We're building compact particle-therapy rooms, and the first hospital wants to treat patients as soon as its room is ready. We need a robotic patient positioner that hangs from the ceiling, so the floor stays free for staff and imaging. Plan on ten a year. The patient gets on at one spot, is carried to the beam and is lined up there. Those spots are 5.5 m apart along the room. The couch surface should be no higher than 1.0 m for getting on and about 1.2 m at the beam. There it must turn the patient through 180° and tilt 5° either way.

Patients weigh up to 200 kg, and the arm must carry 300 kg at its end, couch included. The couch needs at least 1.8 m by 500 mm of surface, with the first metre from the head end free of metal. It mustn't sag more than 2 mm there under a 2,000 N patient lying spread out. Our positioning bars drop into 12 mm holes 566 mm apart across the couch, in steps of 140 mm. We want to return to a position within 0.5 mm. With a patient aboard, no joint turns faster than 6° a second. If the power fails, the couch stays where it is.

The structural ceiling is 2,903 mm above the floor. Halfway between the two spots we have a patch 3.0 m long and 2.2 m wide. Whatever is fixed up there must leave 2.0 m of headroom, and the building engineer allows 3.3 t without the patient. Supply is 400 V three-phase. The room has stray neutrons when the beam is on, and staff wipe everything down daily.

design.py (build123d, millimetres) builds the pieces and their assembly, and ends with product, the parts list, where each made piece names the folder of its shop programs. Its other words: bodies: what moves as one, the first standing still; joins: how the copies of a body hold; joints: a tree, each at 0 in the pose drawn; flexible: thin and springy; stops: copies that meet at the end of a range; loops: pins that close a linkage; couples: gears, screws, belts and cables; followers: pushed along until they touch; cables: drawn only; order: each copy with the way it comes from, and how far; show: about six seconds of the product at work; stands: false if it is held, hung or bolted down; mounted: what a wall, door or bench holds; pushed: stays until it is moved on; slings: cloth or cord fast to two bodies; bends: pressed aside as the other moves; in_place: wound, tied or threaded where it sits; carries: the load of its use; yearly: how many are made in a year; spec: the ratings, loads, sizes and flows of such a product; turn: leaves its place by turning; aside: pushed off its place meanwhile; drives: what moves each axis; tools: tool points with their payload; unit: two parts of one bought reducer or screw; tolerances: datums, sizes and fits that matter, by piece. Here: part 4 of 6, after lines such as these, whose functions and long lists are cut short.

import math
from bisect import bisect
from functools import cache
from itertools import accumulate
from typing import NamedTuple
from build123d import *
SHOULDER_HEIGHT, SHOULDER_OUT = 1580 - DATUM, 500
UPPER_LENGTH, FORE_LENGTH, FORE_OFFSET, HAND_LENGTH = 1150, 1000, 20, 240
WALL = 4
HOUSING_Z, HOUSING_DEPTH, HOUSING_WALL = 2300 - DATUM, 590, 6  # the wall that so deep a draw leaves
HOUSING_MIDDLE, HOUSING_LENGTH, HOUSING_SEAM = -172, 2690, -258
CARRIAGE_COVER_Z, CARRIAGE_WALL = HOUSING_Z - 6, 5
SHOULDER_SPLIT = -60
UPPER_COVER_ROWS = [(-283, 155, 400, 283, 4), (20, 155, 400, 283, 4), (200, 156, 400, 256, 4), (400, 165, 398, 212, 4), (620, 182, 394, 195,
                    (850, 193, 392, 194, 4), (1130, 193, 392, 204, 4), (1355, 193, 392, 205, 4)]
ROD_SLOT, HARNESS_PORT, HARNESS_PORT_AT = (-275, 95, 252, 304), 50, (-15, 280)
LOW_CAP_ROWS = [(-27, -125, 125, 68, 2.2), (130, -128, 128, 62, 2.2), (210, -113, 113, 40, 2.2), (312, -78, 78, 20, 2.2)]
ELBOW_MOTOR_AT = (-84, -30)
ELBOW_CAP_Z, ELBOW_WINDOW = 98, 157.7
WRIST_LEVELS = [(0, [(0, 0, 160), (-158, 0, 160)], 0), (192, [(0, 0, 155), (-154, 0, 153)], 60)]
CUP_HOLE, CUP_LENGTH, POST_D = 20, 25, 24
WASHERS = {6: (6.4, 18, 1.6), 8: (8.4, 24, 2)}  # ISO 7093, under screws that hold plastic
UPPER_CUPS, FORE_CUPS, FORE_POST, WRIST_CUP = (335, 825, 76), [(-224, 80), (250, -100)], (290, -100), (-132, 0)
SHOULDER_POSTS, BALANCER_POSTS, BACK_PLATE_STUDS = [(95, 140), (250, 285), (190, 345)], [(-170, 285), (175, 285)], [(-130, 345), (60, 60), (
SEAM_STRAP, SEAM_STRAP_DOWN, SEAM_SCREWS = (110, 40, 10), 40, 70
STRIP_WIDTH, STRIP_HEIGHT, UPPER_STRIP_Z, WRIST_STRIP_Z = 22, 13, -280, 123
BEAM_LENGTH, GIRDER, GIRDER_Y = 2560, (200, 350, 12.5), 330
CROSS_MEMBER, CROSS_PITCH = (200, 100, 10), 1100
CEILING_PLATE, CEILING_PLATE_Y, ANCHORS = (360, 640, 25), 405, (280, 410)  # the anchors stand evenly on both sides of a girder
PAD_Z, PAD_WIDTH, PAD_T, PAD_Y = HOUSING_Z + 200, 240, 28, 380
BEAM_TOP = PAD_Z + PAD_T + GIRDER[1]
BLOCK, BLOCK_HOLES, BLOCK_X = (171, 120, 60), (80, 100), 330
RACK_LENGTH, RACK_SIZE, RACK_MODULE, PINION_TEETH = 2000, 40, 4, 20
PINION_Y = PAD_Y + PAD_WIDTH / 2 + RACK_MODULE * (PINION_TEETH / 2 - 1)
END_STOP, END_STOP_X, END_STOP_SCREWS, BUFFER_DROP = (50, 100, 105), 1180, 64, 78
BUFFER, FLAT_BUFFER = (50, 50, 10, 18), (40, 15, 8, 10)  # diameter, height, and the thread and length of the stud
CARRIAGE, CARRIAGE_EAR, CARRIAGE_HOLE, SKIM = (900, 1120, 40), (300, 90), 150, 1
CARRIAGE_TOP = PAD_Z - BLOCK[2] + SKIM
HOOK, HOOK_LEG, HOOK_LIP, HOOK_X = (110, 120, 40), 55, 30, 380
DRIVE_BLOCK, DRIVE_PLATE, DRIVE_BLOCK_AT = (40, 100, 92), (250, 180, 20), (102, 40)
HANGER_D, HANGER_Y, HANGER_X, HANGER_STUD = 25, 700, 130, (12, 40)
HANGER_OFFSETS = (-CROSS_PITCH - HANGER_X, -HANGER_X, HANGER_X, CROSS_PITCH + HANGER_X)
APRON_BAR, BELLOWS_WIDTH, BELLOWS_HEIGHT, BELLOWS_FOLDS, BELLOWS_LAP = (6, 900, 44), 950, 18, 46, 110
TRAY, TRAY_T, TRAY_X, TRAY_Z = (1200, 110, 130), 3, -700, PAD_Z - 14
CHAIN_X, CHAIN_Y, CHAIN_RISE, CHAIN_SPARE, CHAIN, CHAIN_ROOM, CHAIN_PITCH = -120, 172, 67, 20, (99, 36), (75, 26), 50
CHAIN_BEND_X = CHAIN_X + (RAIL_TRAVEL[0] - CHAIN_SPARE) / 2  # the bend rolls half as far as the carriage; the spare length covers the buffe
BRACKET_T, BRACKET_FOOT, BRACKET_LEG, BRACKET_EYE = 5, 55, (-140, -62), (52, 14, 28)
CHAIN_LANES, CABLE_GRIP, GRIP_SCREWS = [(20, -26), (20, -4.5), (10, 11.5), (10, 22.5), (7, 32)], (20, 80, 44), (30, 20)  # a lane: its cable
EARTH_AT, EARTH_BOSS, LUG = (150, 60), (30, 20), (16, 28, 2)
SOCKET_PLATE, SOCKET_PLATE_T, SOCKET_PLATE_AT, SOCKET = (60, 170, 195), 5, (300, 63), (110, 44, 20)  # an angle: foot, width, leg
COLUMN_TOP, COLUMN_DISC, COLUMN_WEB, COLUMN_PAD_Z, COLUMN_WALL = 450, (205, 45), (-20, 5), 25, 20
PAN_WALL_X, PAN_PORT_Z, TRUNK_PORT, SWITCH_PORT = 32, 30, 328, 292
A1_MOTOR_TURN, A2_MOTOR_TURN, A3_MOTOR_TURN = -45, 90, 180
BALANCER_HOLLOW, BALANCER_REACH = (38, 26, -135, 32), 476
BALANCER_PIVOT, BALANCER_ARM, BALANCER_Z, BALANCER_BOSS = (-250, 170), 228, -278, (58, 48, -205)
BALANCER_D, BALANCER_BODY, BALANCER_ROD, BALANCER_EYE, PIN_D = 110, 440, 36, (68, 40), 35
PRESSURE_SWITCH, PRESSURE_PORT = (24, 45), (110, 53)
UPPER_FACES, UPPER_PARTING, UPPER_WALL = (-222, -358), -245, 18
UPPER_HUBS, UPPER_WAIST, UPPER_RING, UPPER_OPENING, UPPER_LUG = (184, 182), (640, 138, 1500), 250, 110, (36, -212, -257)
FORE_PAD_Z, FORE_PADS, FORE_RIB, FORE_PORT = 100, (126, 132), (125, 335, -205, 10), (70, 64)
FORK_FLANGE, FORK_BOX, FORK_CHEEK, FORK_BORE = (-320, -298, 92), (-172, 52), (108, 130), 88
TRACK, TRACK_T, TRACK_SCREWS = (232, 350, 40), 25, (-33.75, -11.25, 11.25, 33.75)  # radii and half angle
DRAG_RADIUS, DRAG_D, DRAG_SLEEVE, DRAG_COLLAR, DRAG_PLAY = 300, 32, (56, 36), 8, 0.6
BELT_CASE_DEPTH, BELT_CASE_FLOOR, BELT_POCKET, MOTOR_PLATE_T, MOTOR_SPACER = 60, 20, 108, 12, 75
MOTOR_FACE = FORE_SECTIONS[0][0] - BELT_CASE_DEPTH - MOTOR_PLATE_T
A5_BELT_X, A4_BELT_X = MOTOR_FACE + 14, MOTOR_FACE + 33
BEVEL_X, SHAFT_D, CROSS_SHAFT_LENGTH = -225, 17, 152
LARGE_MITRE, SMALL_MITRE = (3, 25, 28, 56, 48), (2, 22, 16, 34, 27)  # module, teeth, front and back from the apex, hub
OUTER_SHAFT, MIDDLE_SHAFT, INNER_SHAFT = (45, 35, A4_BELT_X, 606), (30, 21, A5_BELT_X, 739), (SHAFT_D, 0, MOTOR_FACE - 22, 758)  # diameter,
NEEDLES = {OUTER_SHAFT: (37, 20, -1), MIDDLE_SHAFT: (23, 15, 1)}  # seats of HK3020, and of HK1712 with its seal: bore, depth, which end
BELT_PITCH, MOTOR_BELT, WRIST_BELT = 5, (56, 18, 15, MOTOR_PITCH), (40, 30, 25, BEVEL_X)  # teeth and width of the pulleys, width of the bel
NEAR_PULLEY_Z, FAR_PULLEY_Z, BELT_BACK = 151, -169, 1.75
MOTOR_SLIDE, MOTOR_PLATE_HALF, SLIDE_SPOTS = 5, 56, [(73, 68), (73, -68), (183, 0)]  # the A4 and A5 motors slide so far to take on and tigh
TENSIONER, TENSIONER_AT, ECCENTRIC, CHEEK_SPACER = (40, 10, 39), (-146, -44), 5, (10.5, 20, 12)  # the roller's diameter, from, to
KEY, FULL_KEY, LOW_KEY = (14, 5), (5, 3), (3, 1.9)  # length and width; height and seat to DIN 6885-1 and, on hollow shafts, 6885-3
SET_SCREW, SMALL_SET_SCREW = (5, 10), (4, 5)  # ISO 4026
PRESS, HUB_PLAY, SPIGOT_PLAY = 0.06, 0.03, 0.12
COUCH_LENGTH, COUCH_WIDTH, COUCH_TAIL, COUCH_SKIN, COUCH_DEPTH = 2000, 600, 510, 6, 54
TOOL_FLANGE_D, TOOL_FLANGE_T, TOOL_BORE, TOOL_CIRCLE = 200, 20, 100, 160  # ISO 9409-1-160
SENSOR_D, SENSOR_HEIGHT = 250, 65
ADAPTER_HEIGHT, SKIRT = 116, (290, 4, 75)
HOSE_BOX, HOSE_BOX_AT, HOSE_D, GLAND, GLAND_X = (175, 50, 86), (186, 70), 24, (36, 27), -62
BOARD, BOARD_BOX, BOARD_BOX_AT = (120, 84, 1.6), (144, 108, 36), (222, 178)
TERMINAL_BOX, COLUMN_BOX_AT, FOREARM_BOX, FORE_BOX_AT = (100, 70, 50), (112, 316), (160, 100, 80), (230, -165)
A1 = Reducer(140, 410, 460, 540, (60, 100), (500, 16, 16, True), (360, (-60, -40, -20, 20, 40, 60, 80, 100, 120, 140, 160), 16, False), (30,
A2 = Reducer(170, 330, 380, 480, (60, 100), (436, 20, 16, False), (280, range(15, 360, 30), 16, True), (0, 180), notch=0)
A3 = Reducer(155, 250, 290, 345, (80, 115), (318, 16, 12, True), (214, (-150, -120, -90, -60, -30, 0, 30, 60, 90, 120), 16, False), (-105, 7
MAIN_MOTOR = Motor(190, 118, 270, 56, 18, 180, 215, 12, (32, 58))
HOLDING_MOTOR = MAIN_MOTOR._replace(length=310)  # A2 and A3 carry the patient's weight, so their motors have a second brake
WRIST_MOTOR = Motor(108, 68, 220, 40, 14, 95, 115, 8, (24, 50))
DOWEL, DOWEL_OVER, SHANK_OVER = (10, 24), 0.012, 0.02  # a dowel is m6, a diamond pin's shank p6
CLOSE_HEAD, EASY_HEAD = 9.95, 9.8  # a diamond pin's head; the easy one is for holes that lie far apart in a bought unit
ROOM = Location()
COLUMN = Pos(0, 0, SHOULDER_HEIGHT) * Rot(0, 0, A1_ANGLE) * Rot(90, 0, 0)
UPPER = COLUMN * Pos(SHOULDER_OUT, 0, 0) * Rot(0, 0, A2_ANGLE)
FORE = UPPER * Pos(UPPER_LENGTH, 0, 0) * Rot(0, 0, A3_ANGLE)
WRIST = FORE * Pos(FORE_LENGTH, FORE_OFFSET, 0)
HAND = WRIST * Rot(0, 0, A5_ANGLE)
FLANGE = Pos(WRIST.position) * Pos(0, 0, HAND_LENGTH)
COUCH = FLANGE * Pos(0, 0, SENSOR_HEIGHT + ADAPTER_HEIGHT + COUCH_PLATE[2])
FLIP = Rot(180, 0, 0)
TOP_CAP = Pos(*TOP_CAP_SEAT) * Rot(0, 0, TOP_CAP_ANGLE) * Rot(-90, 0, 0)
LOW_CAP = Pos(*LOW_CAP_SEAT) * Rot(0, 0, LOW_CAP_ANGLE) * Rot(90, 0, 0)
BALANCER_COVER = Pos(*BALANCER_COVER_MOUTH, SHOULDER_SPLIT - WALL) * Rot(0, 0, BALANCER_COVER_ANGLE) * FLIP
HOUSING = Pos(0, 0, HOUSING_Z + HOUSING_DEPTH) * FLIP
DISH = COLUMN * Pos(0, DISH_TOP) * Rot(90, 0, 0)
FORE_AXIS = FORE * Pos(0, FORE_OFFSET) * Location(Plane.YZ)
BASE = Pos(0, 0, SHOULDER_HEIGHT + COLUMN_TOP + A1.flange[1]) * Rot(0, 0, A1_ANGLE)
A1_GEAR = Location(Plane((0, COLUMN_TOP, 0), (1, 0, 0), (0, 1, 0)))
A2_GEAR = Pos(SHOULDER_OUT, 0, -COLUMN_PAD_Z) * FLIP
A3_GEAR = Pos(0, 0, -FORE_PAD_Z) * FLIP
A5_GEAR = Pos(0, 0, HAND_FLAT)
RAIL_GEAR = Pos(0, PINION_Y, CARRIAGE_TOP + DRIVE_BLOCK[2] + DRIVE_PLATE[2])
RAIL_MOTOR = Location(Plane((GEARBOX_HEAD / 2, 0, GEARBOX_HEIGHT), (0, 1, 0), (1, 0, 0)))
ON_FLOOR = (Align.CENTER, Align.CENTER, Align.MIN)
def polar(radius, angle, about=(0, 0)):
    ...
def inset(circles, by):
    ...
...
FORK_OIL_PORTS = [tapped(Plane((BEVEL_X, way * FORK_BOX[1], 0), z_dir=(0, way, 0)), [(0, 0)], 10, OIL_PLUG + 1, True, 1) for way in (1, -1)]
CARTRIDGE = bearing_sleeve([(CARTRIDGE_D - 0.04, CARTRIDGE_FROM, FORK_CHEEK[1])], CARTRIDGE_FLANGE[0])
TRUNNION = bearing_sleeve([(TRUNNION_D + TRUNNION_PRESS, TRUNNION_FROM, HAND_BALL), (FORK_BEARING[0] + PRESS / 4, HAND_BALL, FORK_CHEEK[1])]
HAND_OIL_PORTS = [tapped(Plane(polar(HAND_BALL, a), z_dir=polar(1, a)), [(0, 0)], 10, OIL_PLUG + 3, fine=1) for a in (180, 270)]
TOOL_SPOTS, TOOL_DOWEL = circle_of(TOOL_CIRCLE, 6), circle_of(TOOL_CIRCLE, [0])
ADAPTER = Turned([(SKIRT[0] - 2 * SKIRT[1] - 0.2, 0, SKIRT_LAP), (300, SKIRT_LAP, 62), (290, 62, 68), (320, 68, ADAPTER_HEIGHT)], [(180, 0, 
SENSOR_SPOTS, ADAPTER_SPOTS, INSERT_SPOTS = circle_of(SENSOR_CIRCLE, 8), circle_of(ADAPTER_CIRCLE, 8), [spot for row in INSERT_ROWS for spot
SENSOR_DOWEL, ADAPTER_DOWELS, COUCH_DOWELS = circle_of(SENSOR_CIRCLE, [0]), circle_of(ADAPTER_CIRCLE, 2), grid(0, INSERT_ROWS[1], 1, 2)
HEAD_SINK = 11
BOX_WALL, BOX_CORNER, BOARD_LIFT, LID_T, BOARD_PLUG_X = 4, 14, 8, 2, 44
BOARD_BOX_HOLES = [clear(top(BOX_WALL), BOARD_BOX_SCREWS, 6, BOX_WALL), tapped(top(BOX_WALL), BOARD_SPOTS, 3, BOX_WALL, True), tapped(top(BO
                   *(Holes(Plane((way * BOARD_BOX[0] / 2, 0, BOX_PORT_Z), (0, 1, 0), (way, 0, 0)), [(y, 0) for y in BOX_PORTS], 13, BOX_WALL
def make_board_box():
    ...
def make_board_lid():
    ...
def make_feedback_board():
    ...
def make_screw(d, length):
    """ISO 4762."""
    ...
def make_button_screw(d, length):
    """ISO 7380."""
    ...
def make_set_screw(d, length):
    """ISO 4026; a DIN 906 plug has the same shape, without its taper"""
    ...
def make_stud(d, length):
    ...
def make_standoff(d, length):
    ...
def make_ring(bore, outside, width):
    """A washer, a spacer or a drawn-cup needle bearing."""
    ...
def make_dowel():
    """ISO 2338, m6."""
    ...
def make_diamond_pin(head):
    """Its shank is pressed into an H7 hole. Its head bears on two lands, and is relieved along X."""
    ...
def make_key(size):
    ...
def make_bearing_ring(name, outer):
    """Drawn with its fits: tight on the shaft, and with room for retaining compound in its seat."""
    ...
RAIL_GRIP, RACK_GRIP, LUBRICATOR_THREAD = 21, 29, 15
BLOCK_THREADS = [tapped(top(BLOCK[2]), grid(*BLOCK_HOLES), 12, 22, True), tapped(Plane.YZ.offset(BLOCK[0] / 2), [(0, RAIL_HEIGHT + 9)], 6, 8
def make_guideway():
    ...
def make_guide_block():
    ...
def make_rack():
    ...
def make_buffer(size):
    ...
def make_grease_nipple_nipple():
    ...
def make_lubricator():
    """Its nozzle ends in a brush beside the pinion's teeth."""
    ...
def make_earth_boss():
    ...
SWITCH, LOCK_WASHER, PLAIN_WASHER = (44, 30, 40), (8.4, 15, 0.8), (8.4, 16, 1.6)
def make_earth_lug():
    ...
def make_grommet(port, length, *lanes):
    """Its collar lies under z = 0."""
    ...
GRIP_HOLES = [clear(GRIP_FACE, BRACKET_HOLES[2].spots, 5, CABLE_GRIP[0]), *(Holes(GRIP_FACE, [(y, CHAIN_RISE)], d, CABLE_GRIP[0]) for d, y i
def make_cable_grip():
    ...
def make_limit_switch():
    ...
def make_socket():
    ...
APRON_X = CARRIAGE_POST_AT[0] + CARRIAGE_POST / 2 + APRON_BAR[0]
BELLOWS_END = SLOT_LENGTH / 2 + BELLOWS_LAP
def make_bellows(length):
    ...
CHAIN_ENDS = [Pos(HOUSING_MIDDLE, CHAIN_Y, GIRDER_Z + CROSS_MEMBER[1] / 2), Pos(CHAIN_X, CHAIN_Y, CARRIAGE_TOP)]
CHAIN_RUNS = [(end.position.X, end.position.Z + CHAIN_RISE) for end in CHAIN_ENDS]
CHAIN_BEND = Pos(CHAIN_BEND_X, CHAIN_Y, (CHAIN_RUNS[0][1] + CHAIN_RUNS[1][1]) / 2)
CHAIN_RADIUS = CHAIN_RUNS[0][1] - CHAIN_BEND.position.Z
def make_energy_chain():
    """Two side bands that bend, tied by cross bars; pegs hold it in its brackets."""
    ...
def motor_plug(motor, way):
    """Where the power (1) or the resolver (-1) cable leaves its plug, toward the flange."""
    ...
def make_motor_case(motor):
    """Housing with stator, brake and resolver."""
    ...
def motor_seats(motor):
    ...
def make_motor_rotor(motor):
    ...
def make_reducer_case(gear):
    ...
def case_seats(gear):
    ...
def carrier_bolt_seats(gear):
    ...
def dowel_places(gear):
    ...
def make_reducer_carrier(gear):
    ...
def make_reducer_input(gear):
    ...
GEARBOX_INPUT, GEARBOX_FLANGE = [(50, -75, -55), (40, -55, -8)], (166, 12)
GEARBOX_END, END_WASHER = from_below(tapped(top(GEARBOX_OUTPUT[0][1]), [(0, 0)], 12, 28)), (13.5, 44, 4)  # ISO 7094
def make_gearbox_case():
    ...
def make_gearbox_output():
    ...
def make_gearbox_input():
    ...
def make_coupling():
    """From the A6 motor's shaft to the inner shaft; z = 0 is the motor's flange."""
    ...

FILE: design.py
PRESSURE_THREAD = tapped(top(PRESSURE_PORT[1]), [(PRESSURE_PORT[0], 0)], 10, 11, fine=1)


def make_pressure_switch():
    d, length = PRESSURE_SWITCH
    with BuildPart() as switch:
        revolve(Turned([(10, -9, 0), (d - 2, 0, length)]).section(), Axis.Z)
        with BuildSketch():
            RegularPolygon(d / 2, 6, major_radius=False)
        extrude(amount=12)
    return switch.part


def balancer_eye():
    return rod(BALANCER_EYE[0], -BALANCER_EYE[1] / 2, BALANCER_EYE[1] / 2)


def make_balancer_cylinder():
    with BuildPart() as cylinder:
        add([balancer_eye(), rod(BALANCER_ROD, 0, 45, plane=Plane.YZ)])
        add(Plane.YZ * turned(Turned([(BALANCER_D, 42, BALANCER_BODY)], [], 8)))
        add([rod(PIN_D, -FAR, FAR), rod(70.1, 58, BALANCER_BODY - 18, plane=Plane.YZ), rod(BALANCER_ROD + 0.1, 60, FAR, plane=Plane.YZ)], mode=Mode.SUBTRACT)
        add(rod(PRESSURE_SWITCH[0] + 8, PRESSURE_PORT[1], FAR, (PRESSURE_PORT[0], 0)), mode=Mode.SUBTRACT)
        drill(PRESSURE_THREAD)
    return cylinder.part


def make_balancer_rod():
    with BuildPart() as piston:
        add([balancer_eye(), rod(BALANCER_ROD, -BALANCER_REACH, 0, plane=Plane.YZ), rod(70, -BALANCER_REACH, 40 - BALANCER_REACH, plane=Plane.YZ)])
        add(rod(PIN_D, -FAR, FAR), mode=Mode.SUBTRACT)
    return piston.part


MITRE_SCREWS = {LARGE_MITRE: (LARGE_MITRE[3] - 7, SET_SCREW), SMALL_MITRE: (SMALL_MITRE[3] - 5, SMALL_SET_SCREW)}


def mitre_thread(size):
    return set_screw_hole(SHAFT_D, size[4], *MITRE_SCREWS[size])


@cache
def make_mitre_gear(size, bore):
    """Its apex lies at the origin and its hub toward +Z."""
    module, teeth, front, back, hub = size
    pitch, lean = module * teeth / 2, math.sqrt(0.5)
    side = [((pitch + h * lean) / (pitch - h * lean), a * r / (pitch + h * lean)) for r, a in flank(module, teeth / lean, module / 10, (-1.25, -0.5, 0.25, 1)) for h in [r - pitch / lean]]
    cone = [polar(r, 360 * k / teeth + way * a) for k in range(teeth) for way in (-1, 1) for r, a in side[::-way]]
    with BuildPart() as gear:
        add(Solid.make_loft([Wire.make_polygon([(x * z, y * z, z) for x, y in cone]) for z in (front - 1, pitch + 2 * module)], ruled=True))
        with BuildSketch(Plane.XZ):
            Polygon((0, front), (2 * pitch - front, front), (pitch - 1.2 * module, pitch + 1.2 * module), (0, pitch + 1.2 * module), align=None)
        revolve(axis=Axis.Z, mode=Mode.INTERSECT)
        add(rod(hub, pitch, back))
        add([rod(bore + HUB_PLAY, 0, back), keyway(bore, 0, back)], mode=Mode.SUBTRACT)
        if bore == SHAFT_D:
            drill(mitre_thread(size))
    return gear.part


def pulley_d(drive):
    return drive[0] * BELT_PITCH / math.pi - 1.14  # HTD 5M


def pulley_thread(drive, bore):
    return set_screw_hole(bore, pulley_d(drive), drive[1] / 2)


@cache
def make_pulley(drive, bore, flanged):
    """One pulley of each pair is plain, so that the belt slides on."""
    (teeth, width, *_), d, on_motor = drive, pulley_d(drive), bore == WRIST_MOTOR.shaft[0]
    with BuildPart() as pulley:
        with BuildSketch():
            Circle(d / 2)
            with PolarLocations(d / 2 - 0.6, teeth):
                Circle(1.55, mode=Mode.SUBTRACT)
        extrude(amount=width)
        if flanged:
            add([rod(d + 6, z, z + 1.2) for z in (0, width - 1.2)])
        add([rod(bore + HUB_PLAY, 0, width), keyway(bore, 0, width, *MOTOR_KEY * on_motor)], mode=Mode.SUBTRACT)
        if on_motor or bore == SHAFT_D:
            drill(pulley_thread(drive, bore))
    return pulley.part


@cache
def make_belt(drive):  # drawn without its teeth
    _, pulley, width, centres = drive
    wheels = [(x, 0, pulley_d(drive) / 2 + BELT_BACK) for x in (0, centres)] + [(*TENSIONER_AT, -TENSIONER[0] / 2)] * (drive == WRIST_BELT)
    with BuildPart() as belt:
        with BuildSketch(top((pulley - width) / 2)):
            add(outline(wheels))
            add(outline(inset(wheels, BELT_BACK)), mode=Mode.SUBTRACT)
        extrude(amount=width, dir=(0, 0, 1))
    return belt.part


def tensioner_race(play=0):
    d, z_from, z_to = TENSIONER
    return [(d - 10 + play, z_from, z_from + 10 - play), (d - 7 + play, z_from + 10 - play, z_to - 10 + play), (d - 10 + play, z_to - 10 + play, z_to)]


TENSIONER_SEAT = clear(top(TENSIONER[2] - HEAD_SINK), [(ECCENTRIC, 0)], 10, TENSIONER[2] - HEAD_SINK)


@cache
def make_tensioner_hub():
    """It is turned about its screw until the belt is tight, and clamped there."""
    with BuildPart() as hub:
        revolve(Turned(tensioner_race(), [], 0.3).section(), Axis.Z)
        add(rod(HEAD[10] + 2, 0, TENSIONER[1] + 1, (ECCENTRIC, 0)))
        add(rod(HEAD[10] + 1, TENSIONER[2] - HEAD_SINK, TENSIONER[2], (ECCENTRIC, 0)), mode=Mode.SUBTRACT)
        drill(TENSIONER_SEAT)
    return hub.part


@cache
def make_tensioner_roller():
    return turned(Turned([TENSIONER], tensioner_race(0.06), 0.3))


SENSOR_GRIP, SENSOR_THREADS = 22, [tapped(top(SENSOR_HEIGHT), SENSOR_SPOTS, 12, 24)]


def make_force_sensor():
    with BuildPart() as sensor:
        revolve(Turned([(TOOL_BORE - 0.04, -6, 0), (SENSOR_D, 0, SENSOR_HEIGHT), (ADAPTER.bore[0][0] - 0.04, SENSOR_HEIGHT, SENSOR_HEIGHT + 6)], [(94, -6, SENSOR_HEIGHT + 6)]).section(), Axis.Z)
        drill(clear(top(SENSOR_GRIP), TOOL_SPOTS, 12, SENSOR_GRIP), Holes(top(SENSOR_HEIGHT + 6), TOOL_SPOTS, 20, SENSOR_HEIGHT + 6 - SENSOR_GRIP), *SENSOR_THREADS)
        drill(from_below(dowelled(top(0), TOOL_DOWEL)), dowelled(top(SENSOR_HEIGHT), SENSOR_DOWEL))
    return sensor.part


GLAND_THREAD = tapped(top(HOSE_BOX[2]), [(GLAND_X, 0)], 25, 12, True, 1.5)


@cache
def make_terminal_box(size, corner=6):
    """A box with a mounting ear at each end."""
    with BuildPart() as box:
        Box(*size, align=ON_FLOOR)
        fillet(box.edges().filter_by(Axis.Z), corner)
        extrude(outline([(*spot, 9) for spot in box_ears(size)]), 4, dir=(0, 0, 1))
        drill(clear(top(4), box_ears(size), 6, 4), *[GLAND_THREAD] * (size == HOSE_BOX))
    return box.part


def make_hose_gland():
    with BuildPart() as gland:
        revolve(Turned([(GLAND_THREAD.d, -10, 0), (GLAND[0] - 2, 0, GLAND[1])], [], 1).section(), Axis.Z)
        with BuildSketch():
            RegularPolygon(GLAND[0] / 2, 6, major_radius=False)
        extrude(amount=8)
    return gland.part


def bumper_strip(points):
    """A rubber bumper along points in the XY plane; the cover lies to their right."""
    line = Edge.make_spline([Vector(p) for p in points])
    crest = [line @ t + Vector(0, 0, 1).cross(line % t) * STRIP_HEIGHT for t in (k / (2 * len(points)) for k in range(2 * len(points) + 1))]
    with BuildPart() as strip:
        extrude(Face(Wire([line, Edge.make_line(line @ 1, crest[-1]), Edge.make_spline(crest[::-1]), Edge.make_line(crest[0], line @ 0)])), STRIP_WIDTH / 2, both=True)
    return strip.part


def fore_rim(top_side, x_from, x_to):
    """Points on the forearm cover's parting line."""
    rim = fore_body().faces().filter_by(Plane.XY)[0].outer_wire()
    spots = [rim @ (k / 160) for k in range(160)]
    return sorted((p.X, p.Y) for p in spots if (p.Y > 0) == top_side and x_from <= p.X <= x_to)


def make_upper_strip():
    return bumper_strip([(row[6].X, row[6].Z) for row in upper_net() if 70 < row[6].X < UPPER_LENGTH + 20])


def make_low_cap_strip():
    return bumper_strip([(row[6].X, row[6].Z) for row in low_cap_net() if row[6].X < LOW_CAP_ROWS[-1][0] - 15])


def make_top_strip():
    return bumper_strip(fore_rim(True, 115, 495))


def make_belly_strip():
    return bumper_strip(fore_rim(False, -415, 330)[::-1])


def make_tail_strip():
    rim = fore_body().faces().filter_by(Plane.XY)[0].outer_wire()
    return bumper_strip(sorted(((p.X, p.Y) for k in range(160) if (p := rim @ (k / 160)).X < 0 and -125 < p.Y < 60), key=lambda p: p[1]))


@cache
def make_wrist_strip():
    radius = WRIST_LEVELS[0][1][0][2] - 3.2
    with BuildPart() as strip:
        with BuildSketch():
            add(outline([(0, 0, radius + STRIP_HEIGHT - 3), (-FAR, 0, radius + STRIP_HEIGHT - 3)]))
            add(outline([(0, 0, radius), (-FAR, 0, radius)]), mode=Mode.SUBTRACT)
            Polygon((-145, -200), (200, -200), (200, 200), (-15, 200), (-15, 0), (-145, 0), align=None, mode=Mode.INTERSECT)
        extrude(amount=8, both=True)
    return strip.part


# Where the pieces stand.
SIDES = [Pos(HOUSING_MIDDLE, 0, 0) * Rot(0, 0, turn) for turn in (0, 180)]
PADS = [side * Pos(0, PAD_Y, PAD_Z) for side in SIDES]
END_STOPS = [side * Pos(END_STOP_X + END_STOP[0] / 2, y, PAD_Z - END_STOP[2]) for side in SIDES for y in (PAD_Y, -PAD_Y)]
RACK = PADS[0] * Pos(0, PAD_WIDTH / 2 - RACK_SIZE, -RACK_SIZE)
CHAIN_TRAY = Pos(TRAY_X, GIRDER_Y - GIRDER[0] / 2, TRAY_Z) * Rot(0, 0, -90)
INNER_WALL = Pos(0, GIRDER_Y, GIRDER_Z) * Location(GIRDER_WALL)
EARTH_STUD = INNER_WALL * Pos(*EARTH_AT, EARTH_BOSS[1]) * Rot(0, 0, 180)
SOCKET_PANEL = INNER_WALL * Pos(*SOCKET_PLATE_AT)
SOCKETS = [SOCKET_PANEL * Location(SOCKET_FACE) * Pos(*spot) for spot in SOCKET_SPOTS]
HANGERS = [SIDES[0] * Pos(x, y, APRON_Z) for y in (-HANGER_Y, HANGER_Y) for x in HANGER_OFFSETS]
GUIDE_BLOCKS = [Pos(x, y, PAD_Z) * Rot(0, 0, 180 * (x < 0)) * FLIP for x, y in grid(2 * BLOCK_X, -2 * PAD_Y)]
DRIVE_BLOCKS = [Pos(way * DRIVE_BLOCK_AT[0], PINION_Y + DRIVE_BLOCK_AT[1], CARRIAGE_TOP) for way in (1, -1)]
PLATE = Pos(0, 0, CARRIAGE_Z)
APRONS = [Rot(0, 0, turn) * Pos(APRON_X - APRON_BAR[0] / 2, 0, APRON_Z) for turn in (0, 180)]
CARRIAGE_COVER = Pos(0, 0, CARRIAGE_COVER_Z) * FLIP
BOARD_CASE = COLUMN * Pos(*BOARD_BOX_AT, COLUMN_WEB[1])
TAIL_EYE, ARM_EYE = COLUMN * Pos(*BALANCER_PIVOT, BALANCER_Z), UPPER * Pos(*LUG_AT, BALANCER_Z)
BALANCER = Location(Plane(TAIL_EYE.position, ARM_EYE.position - TAIL_EYE.position, Plane(COLUMN).z_dir))
STOP_TRACK = Pos(0, 0, SHOULDER_HEIGHT + COLUMN_TOP + A1.flange[0] - TRACK_T) * Rot(0, 0, 180)
DRAG = STOP_TRACK * Pos(DRAG_RADIUS, 0, -DRAG_PLAY / 2)
A4_MOTOR, A6_MOTOR, A5_MOTOR = (FORE_AXIS * Pos(*spot, MOTOR_FACE - spacer) * FLIP for spot, spacer in zip(MOTOR_SPOTS, (0, MOTOR_SPACER, 0)))
QUARTER = Rot(0, 0, 90)
APEX = WRIST * Pos(BEVEL_X, 0)
SHAFT_END, NEAR_SHAFT, FAR_SHAFT, IDLER_SHAFT = APEX * Location(Plane.YZ) * FLIP, APEX * Rot(0, 0, -90), APEX * FLIP, HAND * FLIP
CROSS_SHAFTS = [NEAR_SHAFT * Pos(0, 0, NEAR_PULLEY_Z + WRIST_BELT[1] - CROSS_SHAFT_LENGTH), *(shaft * Pos(0, 0, -FAR_PULLEY_Z - CROSS_SHAFT_LENGTH) for shaft in (FAR_SHAFT, IDLER_SHAFT))]

CROSS_BEARINGS = [shaft * Pos(0, 0, step[1]) for shaft, sleeve in ((NEAR_SHAFT, CARTRIDGE), (FAR_SHAFT, CARTRIDGE), (IDLER_SHAFT, TRUNNION)) for step in sleeve.bore[::2]]
WRIST_SIDES = [WRIST, WRIST * FLIP]
TENSIONERS = [side * Pos(*TENSIONER_AT, FORK_CHEEK[1] + lift) for side, lift in zip(WRIST_SIDES, (CHEEK_SPACER[2], 0))]
MOTOR_PULLEYS = [motor * FLIP * Pos(0, 0, x - MOTOR_FACE) for motor, x in ((A4_MOTOR, A4_BELT_X), (A5_MOTOR, A5_BELT_X))]
WRIST_PULLEYS = [shaft * Pos(0, 0, z) for shaft, z in zip((NEAR_SHAFT, APEX, WRIST, HAND), (NEAR_PULLEY_Z, FAR_PULLEY_Z) * 2)]
SMALL_MITRES = [SHAFT_END, FAR_SHAFT, IDLER_SHAFT, HAND * Location(Plane.YZ)]
MOTOR_DECK = FORE_AXIS * Pos(0, 0, MOTOR_FACE)
MOTOR_SLIDES = [MOTOR_DECK * Rot(0, 0, turn) for turn in (180, 0)]
BRAKES = [FORE_AXIS * Pos(0, 0, FORE_REAR), HAND * A5_GEAR * FLIP]
OIL_PORTS = [frame * port.places(-sunk)[0] for frame, ports, sunk in ((WRIST, FORK_OIL_PORTS, 0), (HAND, HAND_OIL_PORTS, 1)) for port in ports]
GRIPS = [end * Pos(BRACKET_T + CABLE_GRIP[0] / 2, 0) for end in CHAIN_ENDS]
HARNESS_LANES, HARNESS_PORT_Z = [(20, -7), (10, 11)], -UPPER_COVER_ROWS[0][2]  # the loop on the far side of A2
ADAPTER_SEAT = FLANGE * Pos(0, 0, SENSOR_HEIGHT)
COUCH_SEAT, COUCH_TOP = ADAPTER_SEAT * Pos(0, 0, ADAPTER_HEIGHT), COUCH * Pos(0, 0, COUCH_DEPTH + COUCH_SKIN)
CUPS = {"balancer": [COLUMN * BALANCER_COVER * place for place in BALANCER_COVER_HOLES[0].places(-CUP_LENGTH)],
        "upper": [UPPER * Pos(*spot, UPPER_FACES[0] + lift) for spot, lift in zip(UPPER_CUP_SPOTS, (30, 30, 0, 0))],
        "fore": [FORE * holes.places(lift)[0] for holes, lift in zip(FOREARM_HOLES[6:9], (40, 40, 120))],
        "wrist": [side * Pos(*WRIST_CUP, FORK_CHEEK[1] + 30) for side in WRIST_SIDES]}


def at(frame, x=0, y=0, z=0):
    return list((frame * Pos(x, y, z)).position)


def toward(frame, x=0, y=0, z=0):
    return list(((frame * Pos(x, y, z)).position - frame.position))


def hinge(name, on, frame, limits=None, drawn=0, moves=None):
    """A hinge about the Z axis of a frame."""
    return {"name": name, "type": "hinge", "on": on, "moves": moves or name, "at": at(frame), "axis": toward(frame, z=1), **({"range": [a - drawn for a in limits]} if limits else {})}


def put(names, frame, **way):
    """A step of assembly: the copies come from so far along the frame's axes."""
    move = Vector(toward(frame, **way))
    return {"put": names, "from": list(move.normalized()), "travel": round(move.length)}


def cable(d, finish, *runs):
    """A cable along the corners of runs (body, frame, corners), each rounded to three and a half diameters."""
    corners = [(body, Vector(at(frame, *corner))) for body, frame, *points in runs for corner in points]
    legs = [b - a for (_, a), (_, b) in zip(corners, corners[1:])]
    through = [(*corners[0], legs[0])]
    for (body, corner), come, go in zip(corners[1:], legs, legs[1:]):
        reach = 3.5 * d * math.tan(math.radians(come.get_angle(go) / 2))
        through += [(body, corner - come.normalized() * reach, come), (body, corner + go.normalized() * reach, go)] if reach > 1 else [(body, corner, go)]
    return {"d": d, "finish": finish, "through": [[body, list(point), list(way.normalized())] for body, point, way in [*through, (*corners[-1], legs[-1])]]}


def reverse(runs):
    return [(body, frame, *points[::-1]) for body, frame, *points in runs[::-1]]


def from_plug(body, frame, motor, way, straight):
    x, y, z = motor_plug(motor, way)
    return body, frame, (x, y, z), (x, y, z - straight)


def from_socket(socket, pin, straight):
    return "frame", SOCKETS[socket], (pin, 0, -SOCKET[2]), (pin, 0, -SOCKET[2] - straight)


def through_chain(socket, pin, lane):
    """From a socket on the beam, through a lane of the energy chain, to the carriage."""
    lane, ((fixed, high), (moving, low)) = LANE_Y[lane], CHAIN_RUNS
    bend = [(x, lane, z) for a in range(99, 270, 18) for x, z in [polar(1.01 * CHAIN_RADIUS, a, (CHAIN_BEND_X, (high + low) / 2))]]
    return from_socket(socket, pin, 130), ("frame", ROOM, (0, lane, high), (fixed, lane, high), *bend[:5]), ("carriage", ROOM, *bend[5:], (moving, lane, low))


LANE_Y = [CHAIN_Y + y for _, y in CHAIN_LANES]
CHAIN_Z, UNDER_RAIL, OVER_TRAY = CHAIN_RUNS[1][1], CARRIAGE_TOP + 10, TRAY_Z + TRAY[2] + 20
BOX_SIDE, BOX_LID, FORE_BOX_END, FORE_BOX_UNDER = COLUMN_BOX_AT[0] - TERMINAL_BOX[1] / 2, COLUMN_WEB[1] + TERMINAL_BOX[2], FORE_BOX_AT[0] - FOREARM_BOX[0] / 2, FORE_BOX_AT[1] - FOREARM_BOX[1] / 2
MAIN_LEAD = 15  # 4 x 6 mm2 with pairs for brakes and PTC, over its screen and jacket
POWER, SIGNAL, HARNESS = "orange rubber", "green rubber", "light grey rubber"


def to_board(side, port):
    """Through a port of the board's box and down to its plug."""
    x, y = BOARD_BOX_AT[0] + side * BOARD_PLUG_X, SIGNAL_PORTS[port]
    return "column", COLUMN, (x + side * 85, y, PAN_PORT_Z), (x + side * 14, y, PAN_PORT_Z), (x, y, COLUMN_WEB[1] + BOX_WALL + BOARD_LIFT + BOARD[2] + 4.5)


def round_a2(lane, z_from, bow):
    """Out of the upper arm on the A2 axis, and back in through the balancer's cover."""
    (x, y), offset, z = HARNESS_PORT_AT, HARNESS_LANES[lane][1], HARNESS_PORT_Z - bow
    return ("upper arm", UPPER, (0, offset, z_from), (0, offset, z)), ("column", COLUMN, (x + offset, y, z), (x + offset, y, HARNESS_PORT_Z + 30))


def wrist_lead(k, motor, way):
    """The six leads enter the box from below, in two rows of glands."""
    (_, y, side), x, z = (FORE.inverse() * motor * Pos(motor_plug(WRIST_MOTOR, way))).position, MOTOR_FACE - 71 + 11 * k, 6 + 10 * k
    end, row = FORE_BOX_END + 25 + 35 * (k % 3), 28 + 32 * (k // 3)
    return cable(10 if way > 0 else 7, POWER if way > 0 else SIGNAL, from_plug("forearm", motor, WRIST_MOTOR, way, 20),
                 ("forearm", FORE, (x, y, side), (x, -245 + 11 * k, side), (-100, -245, z), (end, FORE_BOX_UNDER - 38, row + 10 * (k % 3 - 1)), (end, FORE_BOX_UNDER, row)))


def copies(name, last, first=1):
    return [f"{name}-{k}" for k in range(first, last + 1)]


def threads(groups):
    return [thread for holes in groups for thread in holes.threads()]


if __name__ == "__main__":
    assembly = Compound(children=[
        # Beam and housing
        *[side * Pos(0, GIRDER_Y, GIRDER_Z) * make_girder() for side in SIDES],  # Girder
        *[SIDES[0] * Pos(*spot, GIRDER_Z) * make_cross_member() for spot in grid(CROSS_PITCH, 0, 3, 1)],  # Cross member
        *[SIDES[0] * Pos(x, y, BEAM_TOP) * Rot(0, 0, 180 * (y < 0)) * make_ceiling_plate() for x, y in grid(CROSS_PITCH, 2 * CEILING_PLATE_Y, 3)],  # Ceiling plate
        *[hanger * make_hanger() for hanger in HANGERS],  # Hanger
        *[hanger * Pos(0, 0, HANGER_LENGTH + HANGER_STUD[1] / 2) * make_stud(*HANGER_STUD) for hanger in HANGERS],  # Hanger stud
        *[pad * make_rail_pad() for pad in PADS],  # Rail pad
        *[stop * make_end_stop() for stop in END_STOPS],  # End stop
        *[stop * Pos(*spot) * FLIP * make_screw(12, 120) for stop in END_STOPS for spot in END_STOP_HOLES[1].spots],  # End stop screw
        *[stop * END_STOP_HOLES[0].places()[0] * make_buffer(BUFFER) for stop in END_STOPS],  # Buffer
        *[pad * FLIP * make_guideway() for pad in PADS],  # Guideway
        *[pad * FLIP * Pos(*spot, RAIL_GRIP) * make_screw(12, 35) for pad in PADS for spot in RAIL_SPOTS],  # Guideway screw
        RACK * make_rack(),  # Rack-1
        *[PADS[0] * place * make_screw(10, 45) for place in PAD_HOLES[1].places(RACK_GRIP)],  # Rack screw
        *[PADS[0] * Pos(way * SWITCH_AT[0], SWITCH_AT[1]) * FLIP * make_limit_switch() for way in (1, -1)],  # Limit switch
        *[PADS[0] * place * make_screw(6, 50) for place in PAD_HOLES[2].places(SWITCH[2])],  # Limit switch screw
        CHAIN_TRAY * make_chain_tray(),  # Chain tray-1
        *[CHAIN_TRAY * place * make_screw(8, 16) for place in TRAY_HOLES[0].places()],  # Chain tray screw
        *[end * make_chain_bracket() for end in CHAIN_ENDS],  # Chain bracket
        *[end * place * make_screw(8, 16) for end in CHAIN_ENDS for place in BRACKET_HOLES[0].places()],  # Chain bracket screw
        CHAIN_BEND * make_energy_chain(),  # Energy chain-1
        *[grip * make_cable_grip() for grip in GRIPS],  # Cable grip
        *[grip * place * make_screw(5, 25) for grip in GRIPS for place in GRIP_HOLES[0].places()],  # Cable grip screw
        INNER_WALL * Pos(*EARTH_AT) * make_earth_boss(),  # Earth boss-1
        EARTH_STUD * make_earth_lug(),  # Earth lug-1
        EARTH_STUD * Pos(0, 0, LUG[2]) * make_ring(*LOCK_WASHER),  # Earth lock washer-1
        EARTH_STUD * Pos(0, 0, LUG[2] + LOCK_WASHER[2]) * make_screw(8, 16),  # Earth screw-1
        SOCKET_PANEL * make_socket_plate(),  # Socket plate-1
        *[SOCKET_PANEL * place * make_screw(8, 16) for place in SOCKET_PLATE_HOLES[0].places()],  # Socket plate screw
        SOCKETS[0] * make_socket(),  # Power socket-1
        SOCKETS[1] * make_socket(),  # Signal socket-1
        *[SOCKET_PANEL * place * make_screw(4, 8) for place in SOCKET_PLATE_HOLES[1].places(4)],  # Socket screw
        HOUSING * make_housing_front(),  # Housing front-1
        HOUSING * make_housing_rear(),  # Housing rear-1
        *[HOUSING * place * make_ring(*WASHERS[8]) for side in (1, -1) for place in housing_holes(side)[0].places()],  # Housing washer
        *[HOUSING * place * make_button_screw(8, 20) for side in (1, -1) for place in housing_holes(side)[0].places(WASHERS[8][2])],  # Housing screw
        *[HOUSING * Location(seam_plane(way)) * Pos(0, 0, -HOUSING_WALL - SEAM_STRAP[2]) * make_seam_strap() for way in (1, -1)],  # Seam strap
        *[HOUSING * place * make_ring(*WASHERS[6]) for side in (1, -1) for holes in housing_holes(side)[1:] for place in holes.places()],  # Seam washer
        *[HOUSING * place * make_button_screw(6, 16) for side in (1, -1) for holes in housing_holes(side)[1:] for place in holes.places(WASHERS[6][2])],  # Seam screw
        *[side * Pos(BELLOWS_END + SLOT_BAR[0] / 2, 0, APRON_Z) * make_slot_bar() for side in SIDES],  # Slot bar
        Pos(APRON_X, 0, APRON_Z) * make_bellows(BELLOWS_END + HOUSING_MIDDLE - APRON_X),  # Front bellows-1
        Pos(HOUSING_MIDDLE - BELLOWS_END, 0, APRON_Z) * make_bellows(BELLOWS_END - HOUSING_MIDDLE - APRON_X),  # Rear bellows-1
        # Carriage
        PLATE * make_carriage_plate(),  # Carriage plate-1
        *[place * make_guide_block() for place in GUIDE_BLOCKS],  # Guide block
        *[place * BLOCK_THREADS[1].places()[0] * make_grease_nipple_nipple() for place in GUIDE_BLOCKS],  # Grease nipple
        *[PLATE * place * make_screw(12, 55) for place in CARRIAGE_HOLES[0].places()],  # Guide block screw
        *[Rot(0, 0, turn) * Pos(x - HOOK[2] / 2, -CARRIAGE[1] / 2, CARRIAGE_TOP) * Location(Plane.YZ) * make_catch_hook() for turn in (0, 180) for x in (-HOOK_X, HOOK_X)],  # Catch hook
        *[PLATE * place * make_screw(12, 55) for place in CARRIAGE_HOLES[1].places()],  # Catch hook screw
        *[place * make_drive_block() for place in DRIVE_BLOCKS],  # Drive block
        DRIVE_BLOCKS[1] * DRIVE_BLOCK_HOLES[1].places()[0] * make_lubricator(),  # Lubricator-1
        RAIL_GEAR * Pos(0, 0, -DRIVE_PLATE[2]) * make_drive_plate(),  # Drive plate-1
        *[RAIL_GEAR * Pos(*spot) * make_screw(12, 130) for spot in DRIVE_BLOCK_SPOTS],  # Drive plate screw
        RAIL_GEAR * make_gearbox_case(),  # Gearbox case-1
        RAIL_GEAR * make_gearbox_output(),  # Gearbox output-1
        RAIL_GEAR * RAIL_MOTOR * make_gearbox_input(),  # Gearbox input-1
        *[RAIL_GEAR * Pos(*spot, GEARBOX_FLANGE[1]) * make_screw(10, 30) for spot in GEARBOX_SPOTS],  # Gearbox screw
        Pos(0, PINION_Y, PAD_Z - RACK_SIZE) * make_rail_pinion(),  # Rail pinion-1
        RAIL_GEAR * GEARBOX_END.places()[0] * make_ring(*END_WASHER),  # Pinion washer-1
        RAIL_GEAR * GEARBOX_END.places(END_WASHER[2])[0] * make_screw(12, 20),  # Pinion screw-1
        RAIL_GEAR * RAIL_MOTOR * make_motor_case(WRIST_MOTOR),  # Rail motor-1
        RAIL_GEAR * RAIL_MOTOR * make_motor_rotor(WRIST_MOTOR),  # Rail rotor-1
        *[RAIL_GEAR * RAIL_MOTOR * place * make_screw(8, 25) for place in motor_seats(WRIST_MOTOR).places()],  # Rail motor screw
        *[Pos(x, y, POST_FOOT) * Rot(0, 0, 180 * (x < 0)) * make_carriage_post() for x, y in POST_SPOTS],  # Carriage post
        *[PLATE * place * make_screw(8, 55) for place in CARRIAGE_HOLES[2].places()],  # Carriage post screw
        *[apron * make_apron_bar() for apron in APRONS],  # Apron bar
        *[apron * place * make_screw(6, 16) for apron in APRONS for place in APRON_BAR_HOLES[0].places()],  # Apron screw
        CARRIAGE_COVER * make_carriage_cover_near(),  # Carriage cover near-1
        CARRIAGE_COVER * make_carriage_cover_far(),  # Carriage cover far-1
        *[CARRIAGE_COVER * place * make_ring(*WASHERS[8]) for side in (1, -1) for place in carriage_cover_holes(side).places()],  # Carriage cover washer
        *[CARRIAGE_COVER * place * make_button_screw(8, 20) for side in (1, -1) for place in carriage_cover_holes(side).places(WASHERS[8][2])],  # Carriage cover screw
        BASE * make_base(),  # Base-1
        *[BASE * place * make_screw(20, 65) for place in BASE_HOLES[1].places()],  # Base screw
        STOP_TRACK * make_stop_track(),  # Stop track-1
        *[STOP_TRACK * place * make_screw(16, 50) for place in TRACK_HOLES.places()],  # Stop track screw
        DRAG * make_drag_pin(),  # Drag pin-1
        DRAG * Pos(0, 0, -DRAG_COLLAR - DRAG_SLEEVE[1]) * make_ring(DRAG_D + 0.1, *DRAG_SLEEVE),  # Drag sleeve-1
        DRAG * Pos(0, 0, TRACK_T + DRAG_PLAY) * make_ring(*END_WASHER),  # Drag washer-1
        DRAG * Pos(0, 0, TRACK_T + DRAG_PLAY + END_WASHER[2]) * make_screw(12, 25),  # Drag screw-1
        # A1 and the column
        COLUMN * A1_GEAR * make_reducer_case(A1),  # A1 reducer case-1
        COLUMN * A1_GEAR * make_reducer_carrier(A1),  # A1 reducer carrier-1
        COLUMN * A1_GEAR * Pos(*A1.input_at) * Rot(0, 0, -A1_MOTOR_TURN) * make_reducer_input(A1),  # A1 reducer input-1
        COLUMN * A1_GEAR * dowel_places(A1)[0] * make_dowel(),  # A1 dowel-1
        COLUMN * A1_GEAR * dowel_places(A1)[1] * make_diamond_pin(EASY_HEAD),  # A1 diamond pin-1
        *[BASE * place * make_screw(16, 60) for place in BASE_HOLES[0].places()],  # A1 case screw
        *[COLUMN * A1_GEAR * place * make_screw(16, 140) for place in carrier_bolt_seats(A1).places()],  # A1 carrier screw
        COLUMN * make_column(),  # Column-1
        COLUMN * A1_MOTOR * make_motor_case(MAIN_MOTOR),  # A1 motor-1
        COLUMN * A1_MOTOR * make_motor_rotor(MAIN_MOTOR),  # A1 rotor-1
        *[COLUMN * A1_MOTOR * place * make_screw(12, 40) for place in motor_seats(MAIN_MOTOR).places()],  # A1 motor screw
        BOARD_CASE * make_board_box(),  # Board box-1
        *[BOARD_CASE * place * make_grommet(13, BOX_WALL + 2, (10, 0)) for place in BOARD_BOX_HOLES[4].places(-BOX_WALL)],  # Large grommet
        *[BOARD_CASE * place * make_grommet(13, BOX_WALL + 2, (7, 0)) for place in BOARD_BOX_HOLES[3].places(-BOX_WALL)],  # Small grommet
        COLUMN * COLUMN_HOLES[10].places(-2)[0] * FLIP * make_grommet(25, COLUMN_WALL, (20, 0)),  # Trunk grommet-1
        COLUMN * COLUMN_HOLES[12].places(-2)[0] * FLIP * make_grommet(13, COLUMN_WALL, (5, 0)),  # Switch grommet-1
        *[COLUMN * place * FLIP * make_grommet(13, COLUMN_WALL, (10, 0)) for place in COLUMN_HOLES[11].places(-2)],  # Signal grommet
        *[BOARD_CASE * place * make_screw(6, 16) for place in BOARD_BOX_HOLES[0].places()],  # Board box screw
        *[BOARD_CASE * place * make_standoff(3, 8) for place in BOARD_BOX_HOLES[1].places()],  # Board standoff

        BOARD_CASE * Pos(0, 0, BOX_WALL + BOARD_LIFT) * make_feedback_board(),  # Feedback board-1
        *[BOARD_CASE * place * make_screw(3, 6) for place in BOARD_BOX_HOLES[1].places(BOARD_LIFT + BOARD[2])],  # Board screw
        BOARD_CASE * Pos(0, 0, BOARD_BOX[2]) * make_board_lid(),  # Board lid-1
        *[BOARD_CASE * place * make_screw(3, 8) for place in BOARD_BOX_HOLES[2].places(LID_T)],  # Board lid screw
        COLUMN * COLUMN_BOX * make_terminal_box(TERMINAL_BOX),  # Terminal box-1
        FORE * FORE_BOX * make_terminal_box(FOREARM_BOX),  # Forearm terminal box-1
        *[box * Pos(*spot, 4) * make_screw(6, 16) for box, size in ((COLUMN * COLUMN_BOX, TERMINAL_BOX), (FORE * FORE_BOX, FOREARM_BOX)) for spot in box_ears(size)],  # Terminal box screw
        COLUMN * make_shoulder_shell(),  # Shoulder shell-1
        *[COLUMN * Pos(*spot, COLUMN_WEB[1]) * make_shoulder_post() for spot in SHOULDER_POSTS],  # Shoulder post
        *[COLUMN * place * make_screw(6, 40) for place in COLUMN_HOLES[2].places()],  # Shoulder post screw
        DISH * make_dish_near(),  # Dish near-1
        DISH * make_dish_far(),  # Dish far-1
        COLUMN * Pos(0, 0, SHOULDER_SPLIT - WALL) * make_shoulder_back(),  # Shoulder back-1
        *[COLUMN * place * make_standoff(6, 40) for place in COLUMN_HOLES[7].places()],  # Shoulder standoff
        *[COLUMN * place * make_ring(*WASHERS[6]) for place in COLUMN_HOLES[7].places(40 + WALL)],  # Shoulder back washer
        *[COLUMN * place * make_button_screw(6, 16) for place in COLUMN_HOLES[7].places(40 + WALL + WASHERS[6][2])],  # Shoulder back screw
        *[COLUMN * Pos(*spot, COLUMN_WEB[0]) * FLIP * make_balancer_post() for spot in BALANCER_POSTS],  # Balancer post
        *[COLUMN * place * make_screw(6, 40) for place in COLUMN_HOLES[3].places()],  # Balancer post screw
        COLUMN * BALANCER_COVER * make_balancer_cover(),  # Balancer cover-1
        *[place * make_screw_cup() for place in CUPS["balancer"]],  # Balancer cup
        *[place * Pos(0, 0, CUP_FLOOR) * make_screw(6, 16) for place in CUPS["balancer"]],  # Balancer cup screw
        *[COLUMN * place * make_rim_lug() for place in RIM_LUGS],  # Rim lug
        *[COLUMN * place * make_button_screw(6, 20) for place in RIM_SEATS],  # Rim screw
        COLUMN * Pos(*BALANCER_PIVOT, BALANCER_BOSS[2]) * FLIP * make_tail_pin(),  # Tail pin-1
        TAIL_EYE * FLIP * Pos(0, 0, BALANCER_EYE[1] / 2 + 0.2) * make_ring(*END_WASHER),  # Tail washer-1
        TAIL_EYE * FLIP * Pos(0, 0, BALANCER_EYE[1] / 2 + 4.2) * make_screw(12, 25),  # Tail pin screw-1
        COLUMN * Pos(*BALANCER_PIVOT, BALANCER_HOLLOW[2]) * make_ring(*END_WASHER),  # Tail washer-2
        COLUMN * Pos(*BALANCER_PIVOT, BALANCER_HOLLOW[2] + END_WASHER[2]) * make_screw(12, 40),  # Tail root screw-1
        BALANCER * make_balancer_cylinder(),  # Balancer cylinder-1
        BALANCER * PRESSURE_THREAD.places()[0] * make_pressure_switch(),  # Pressure switch-1
        Location(ARM_EYE.position, BALANCER.orientation) * make_balancer_rod(),  # Balancer rod-1
        # A2 and the upper arm
        UPPER * Pos(-SHOULDER_OUT, 0) * A2_GEAR * make_reducer_case(A2),  # A2 reducer case-1
        COLUMN * A2_GEAR * make_reducer_carrier(A2),  # A2 reducer carrier-1
        COLUMN * A2_GEAR * Rot(0, 0, -A2_MOTOR_TURN) * make_reducer_input(A2),  # A2 reducer input-1
        COLUMN * A2_GEAR * dowel_places(A2)[0] * make_dowel(),  # A2 dowel-1
        COLUMN * A2_GEAR * dowel_places(A2)[1] * make_diamond_pin(EASY_HEAD),  # A2 diamond pin-1
        *[UPPER * Pos(-SHOULDER_OUT, 0) * A2_GEAR * place * make_screw(16, 65) for place in case_seats(A2).places()],  # A2 case screw
        *[COLUMN * place * make_screw(16, 75) for place in COLUMN_HOLES[0].places()],  # A2 carrier screw
        COLUMN * A2_MOTOR * make_motor_case(HOLDING_MOTOR),  # A2 motor-1
        COLUMN * A2_MOTOR * make_motor_rotor(HOLDING_MOTOR),  # A2 rotor-1
        *[COLUMN * A2_MOTOR * place * make_screw(12, 40) for place in motor_seats(MAIN_MOTOR).places()],  # A2 motor screw
        UPPER * make_upper_arm(),  # Upper arm-1
        *[UPPER * ear * make_stop_ear() for ear in STOP_EARS],  # Stop ear
        *[UPPER * ear * place * make_screw(12, 45) for ear in STOP_EARS for place in STOP_EAR_HOLES[0].places()],  # Stop ear screw
        *[UPPER * ear * STOP_EAR_HOLES[1].places()[0] * make_buffer(BUFFER) for ear in STOP_EARS],  # Shoulder buffer
        UPPER * Rot(-90, 0, 0) * make_upper_shell_front(),  # Upper shell front-1
        UPPER * Rot(90, 0, 0) * make_upper_shell_rear(),  # Upper shell rear-1
        *[UPPER * place * make_standoff(6, 30) for place in UPPER_ARM_HOLES[2].places()[:2]],  # Upper standoff
        *[place * make_screw_cup() for place in CUPS["upper"]],  # Upper cup
        *[place * Pos(0, 0, CUP_FLOOR) * make_screw(6, 16) for place in CUPS["upper"]],  # Upper cup screw
        UPPER * Pos(0, 0, UPPER_STRIP_Z) * make_upper_strip(),  # Upper strip-1
        *[port * make_grommet(HARNESS_PORT, 2 * WALL, *HARNESS_LANES) for port in (UPPER * Pos(0, 0, HARNESS_PORT_Z) * QUARTER, COLUMN * Pos(*HARNESS_PORT_AT, HARNESS_PORT_Z))],  # Harness grommet
        UPPER * Pos(*LUG_AT, UPPER_LUG[2]) * FLIP * make_arm_pin(),  # Arm pin-1
        UPPER * Pos(*LUG_AT, UPPER_LUG[2]) * FLIP * ARM_PIN_BORE.places()[0] * make_screw(12, 120),  # Arm pin screw-1
        UPPER * WEDGE_SEAT * make_elbow_wedge(),  # Elbow wedge-1
        *[UPPER * WEDGE_SEAT * place * make_screw(16, 60) for place in WEDGE_HOLES[0].places()],  # Wedge screw
        *[UPPER * place * make_dowel() for place in WEDGE_SEAT_HOLES[1].places(-DOWEL[1] / 2)],  # Wedge dowel
        *[UPPER * WEDGE_SEAT * Location(end) * make_buffer(FLAT_BUFFER) for end in WEDGE_ENDS],  # Elbow buffer
        # A3 and the forearm
        UPPER * Pos(*ELBOW_AT) * A3_GEAR * make_reducer_case(A3),  # A3 reducer case-1
        FORE * A3_GEAR * make_reducer_carrier(A3),  # A3 reducer carrier-1
        FORE * A3_GEAR * Pos(*A3.input_at) * Rot(0, 0, -A3_MOTOR_TURN) * make_reducer_input(A3),  # A3 reducer input-1
        FORE * A3_GEAR * dowel_places(A3)[0] * make_dowel(),  # A3 dowel-1
        FORE * A3_GEAR * dowel_places(A3)[1] * make_diamond_pin(EASY_HEAD),  # A3 diamond pin-1
        *[UPPER * place * make_screw(12, 50) for place in UPPER_ARM_HOLES[0].places()],  # A3 case screw
        *[FORE * A3_GEAR * place * make_screw(16, 160) for place in carrier_bolt_seats(A3).places()],  # A3 carrier screw
        FORE * A3_MOTOR * make_motor_case(HOLDING_MOTOR),  # A3 motor-1
        FORE * A3_MOTOR * make_motor_rotor(HOLDING_MOTOR),  # A3 rotor-1
        *[FORE * A3_MOTOR * place * make_screw(12, 40) for place in motor_seats(MAIN_MOTOR).places()],  # A3 motor screw
        FORE * make_forearm(),  # Forearm-1
        FORE * DOG * make_elbow_dog(),  # Elbow dog-1
        *[FORE * DOG * place * make_screw(16, 50) for place in DOG_HOLES.places()],  # Dog screw
        *[FORE * place * make_screw(6, 35) for place in FOREARM_HOLES[9].places()],  # Forearm post screw
        FORE * Pos(*FORE_POST, FORE_RIB[3]) * make_forearm_post(),  # Forearm post-1
        FORE * make_forearm_shell_near(),  # Forearm shell near-1
        FORE * FLIP * make_forearm_shell_far(),  # Forearm shell far-1
        *[FORE * holes.places()[0] * make_standoff(6, 40) for holes in FOREARM_HOLES[6:8]],  # Forearm standoff
        FORE * FOREARM_HOLES[8].places()[0] * make_standoff(6, 120),  # Rib standoff-1
        *[place * make_screw_cup() for place in CUPS["fore"]],  # Forearm cup
        *[place * Pos(0, 0, CUP_FLOOR) * make_screw(6, 16) for place in CUPS["fore"]],  # Forearm cup screw
        FORE * Pos(*ELBOW_MOTOR_AT, ELBOW_CAP_Z) * make_elbow_cap(),  # Elbow cap-1
        FORE * TOP_CAP * make_top_cap(),  # Top cap-1
        FORE * LOW_CAP * make_low_cap(),  # Low cap-1
        FORE * LOW_CAP * Rot(90, 0, 0) * make_low_cap_strip(),  # Low cap strip-1
        FORE * make_top_strip(),  # Top strip-1
        FORE * make_belly_strip(),  # Belly strip-1
        FORE * make_tail_strip(),  # Tail strip-1
        # Drives of the wrist
        FORE_AXIS * Pos(0, 0, FORE_REAR - BELT_CASE_DEPTH) * make_belt_case(),  # Belt case-1
        *[MOTOR_DECK * place * make_screw(8, 70) for place in BELT_CASE_SINKS.places(-MOTOR_PLATE_T - BELT_CASE_SINKS.depth)],  # Belt case screw
        MOTOR_DECK * make_motor_plate(),  # Motor plate-1
        MOTOR_DECK * Pos(*PLATE_DOWELS[0]) * make_dowel(),  # Motor plate dowel-1
        MOTOR_DECK * Pos(*PLATE_DOWELS[1], DOWEL[1]) * QUARTER * FLIP * make_diamond_pin(CLOSE_HEAD),  # Motor plate diamond pin-1
        *[MOTOR_DECK * place * make_screw(8, 90) for place in MOTOR_PLATE_HOLES[0].places()],  # Motor plate screw
        *[slide * make_motor_slide() for slide in MOTOR_SLIDES],  # Motor slide
        *[slide * Pos(*spot) * FLIP * make_ring(*PLAIN_WASHER) for slide in MOTOR_SLIDES for spot in SLIDE_SPOTS],  # Slide washer
        *[slide * Pos(*spot, -PLAIN_WASHER[2]) * FLIP * make_screw(8, 30) for slide in MOTOR_SLIDES for spot in SLIDE_SPOTS],  # Slide screw
        A6_MOTOR * Pos(0, 0, -MOTOR_SPACER) * make_motor_spacer(),  # Motor spacer-1
        A4_MOTOR * make_motor_case(WRIST_MOTOR),  # A4 motor-1
        A4_MOTOR * make_motor_rotor(WRIST_MOTOR),  # A4 rotor-1
        *[A4_MOTOR * place * make_screw(8, 25) for place in motor_seats(WRIST_MOTOR).places()],  # A4 motor screw
        A5_MOTOR * make_motor_case(WRIST_MOTOR),  # A5 motor-1
        A5_MOTOR * make_motor_rotor(WRIST_MOTOR),  # A5 rotor-1
        *[A5_MOTOR * place * make_screw(8, 25) for place in motor_seats(WRIST_MOTOR).places()],  # A5 motor screw
        A6_MOTOR * make_motor_case(WRIST_MOTOR),  # A6 motor-1
        A6_MOTOR * make_motor_rotor(WRIST_MOTOR),  # A6 rotor-1
        *[A6_MOTOR * place * make_screw(8, 100) for place in motor_seats(WRIST_MOTOR).places()],  # A6 motor screw
        *[place * make_pulley(MOTOR_BELT, WRIST_MOTOR.shaft[0], False) for place in MOTOR_PULLEYS],  # Motor pulley
        *[place * set_screw_place(WRIST_MOTOR.shaft[0], MOTOR_BELT[1] / 2) * make_set_screw(*SET_SCREW) for place in MOTOR_PULLEYS],  # Motor pulley screw
        FORE_AXIS * Pos(0, 0, A4_BELT_X) * make_pulley(MOTOR_BELT, OUTER_SHAFT[0], True),  # A4 shaft pulley-1
        FORE_AXIS * Pos(0, 0, A5_BELT_X) * make_pulley(MOTOR_BELT, MIDDLE_SHAFT[0], True),  # A5 shaft pulley-1
        *[FORE_AXIS * Pos(0, 0, x) * Rot(0, 0, turn) * make_belt(MOTOR_BELT) for x, turn in ((A4_BELT_X, 180), (A5_BELT_X, 0))],  # Motor belt
        A6_MOTOR * make_coupling(),  # Coupling-1
        *[A6_MOTOR * set_screw_place(*screw) * make_set_screw(*SET_SCREW) for screw in COUPLING_SCREWS],  # Coupling screw
        FORE_AXIS * make_a4_shaft(),  # A4 shaft-1
        FORE_AXIS * make_a5_shaft(),  # A5 shaft-1
        FORE_AXIS * make_a6_shaft(),  # A6 shaft-1
        *[FORE_AXIS * place * make_key(LOW_KEY) for shaft in (OUTER_SHAFT, MIDDLE_SHAFT) for place in key_places(shaft)],  # Shaft key
        *[FORE_AXIS * place * make_key(FULL_KEY) for place in key_places(INNER_SHAFT)],  # Inner shaft key
        FORE_AXIS * Pos(0, 0, FORE_REAR - BEARINGS["6009"][2]) * make_bearing_ring("6009", True),  # A4 shaft bearing outer ring-1
        FORE_AXIS * Pos(0, 0, FORE_REAR - BEARINGS["6009"][2]) * make_bearing_ring("6009", False),  # A4 shaft bearing inner ring-1
        FORE_AXIS * Pos(0, 0, A5_BEARING_X) * make_bearing_ring("6006", True),  # A5 shaft bearing outer ring-1
        FORE_AXIS * Pos(0, 0, A5_BEARING_X) * make_bearing_ring("6006", False),  # A5 shaft bearing inner ring-1
        FORE_AXIS * Pos(0, 0, OUTER_SHAFT[2]) * make_ring(MIDDLE_SHAFT[0] + 0.04, NEEDLES[OUTER_SHAFT][0] + 0.75 * PRESS, NEEDLES[OUTER_SHAFT][1]),  # Large needle bearing-1
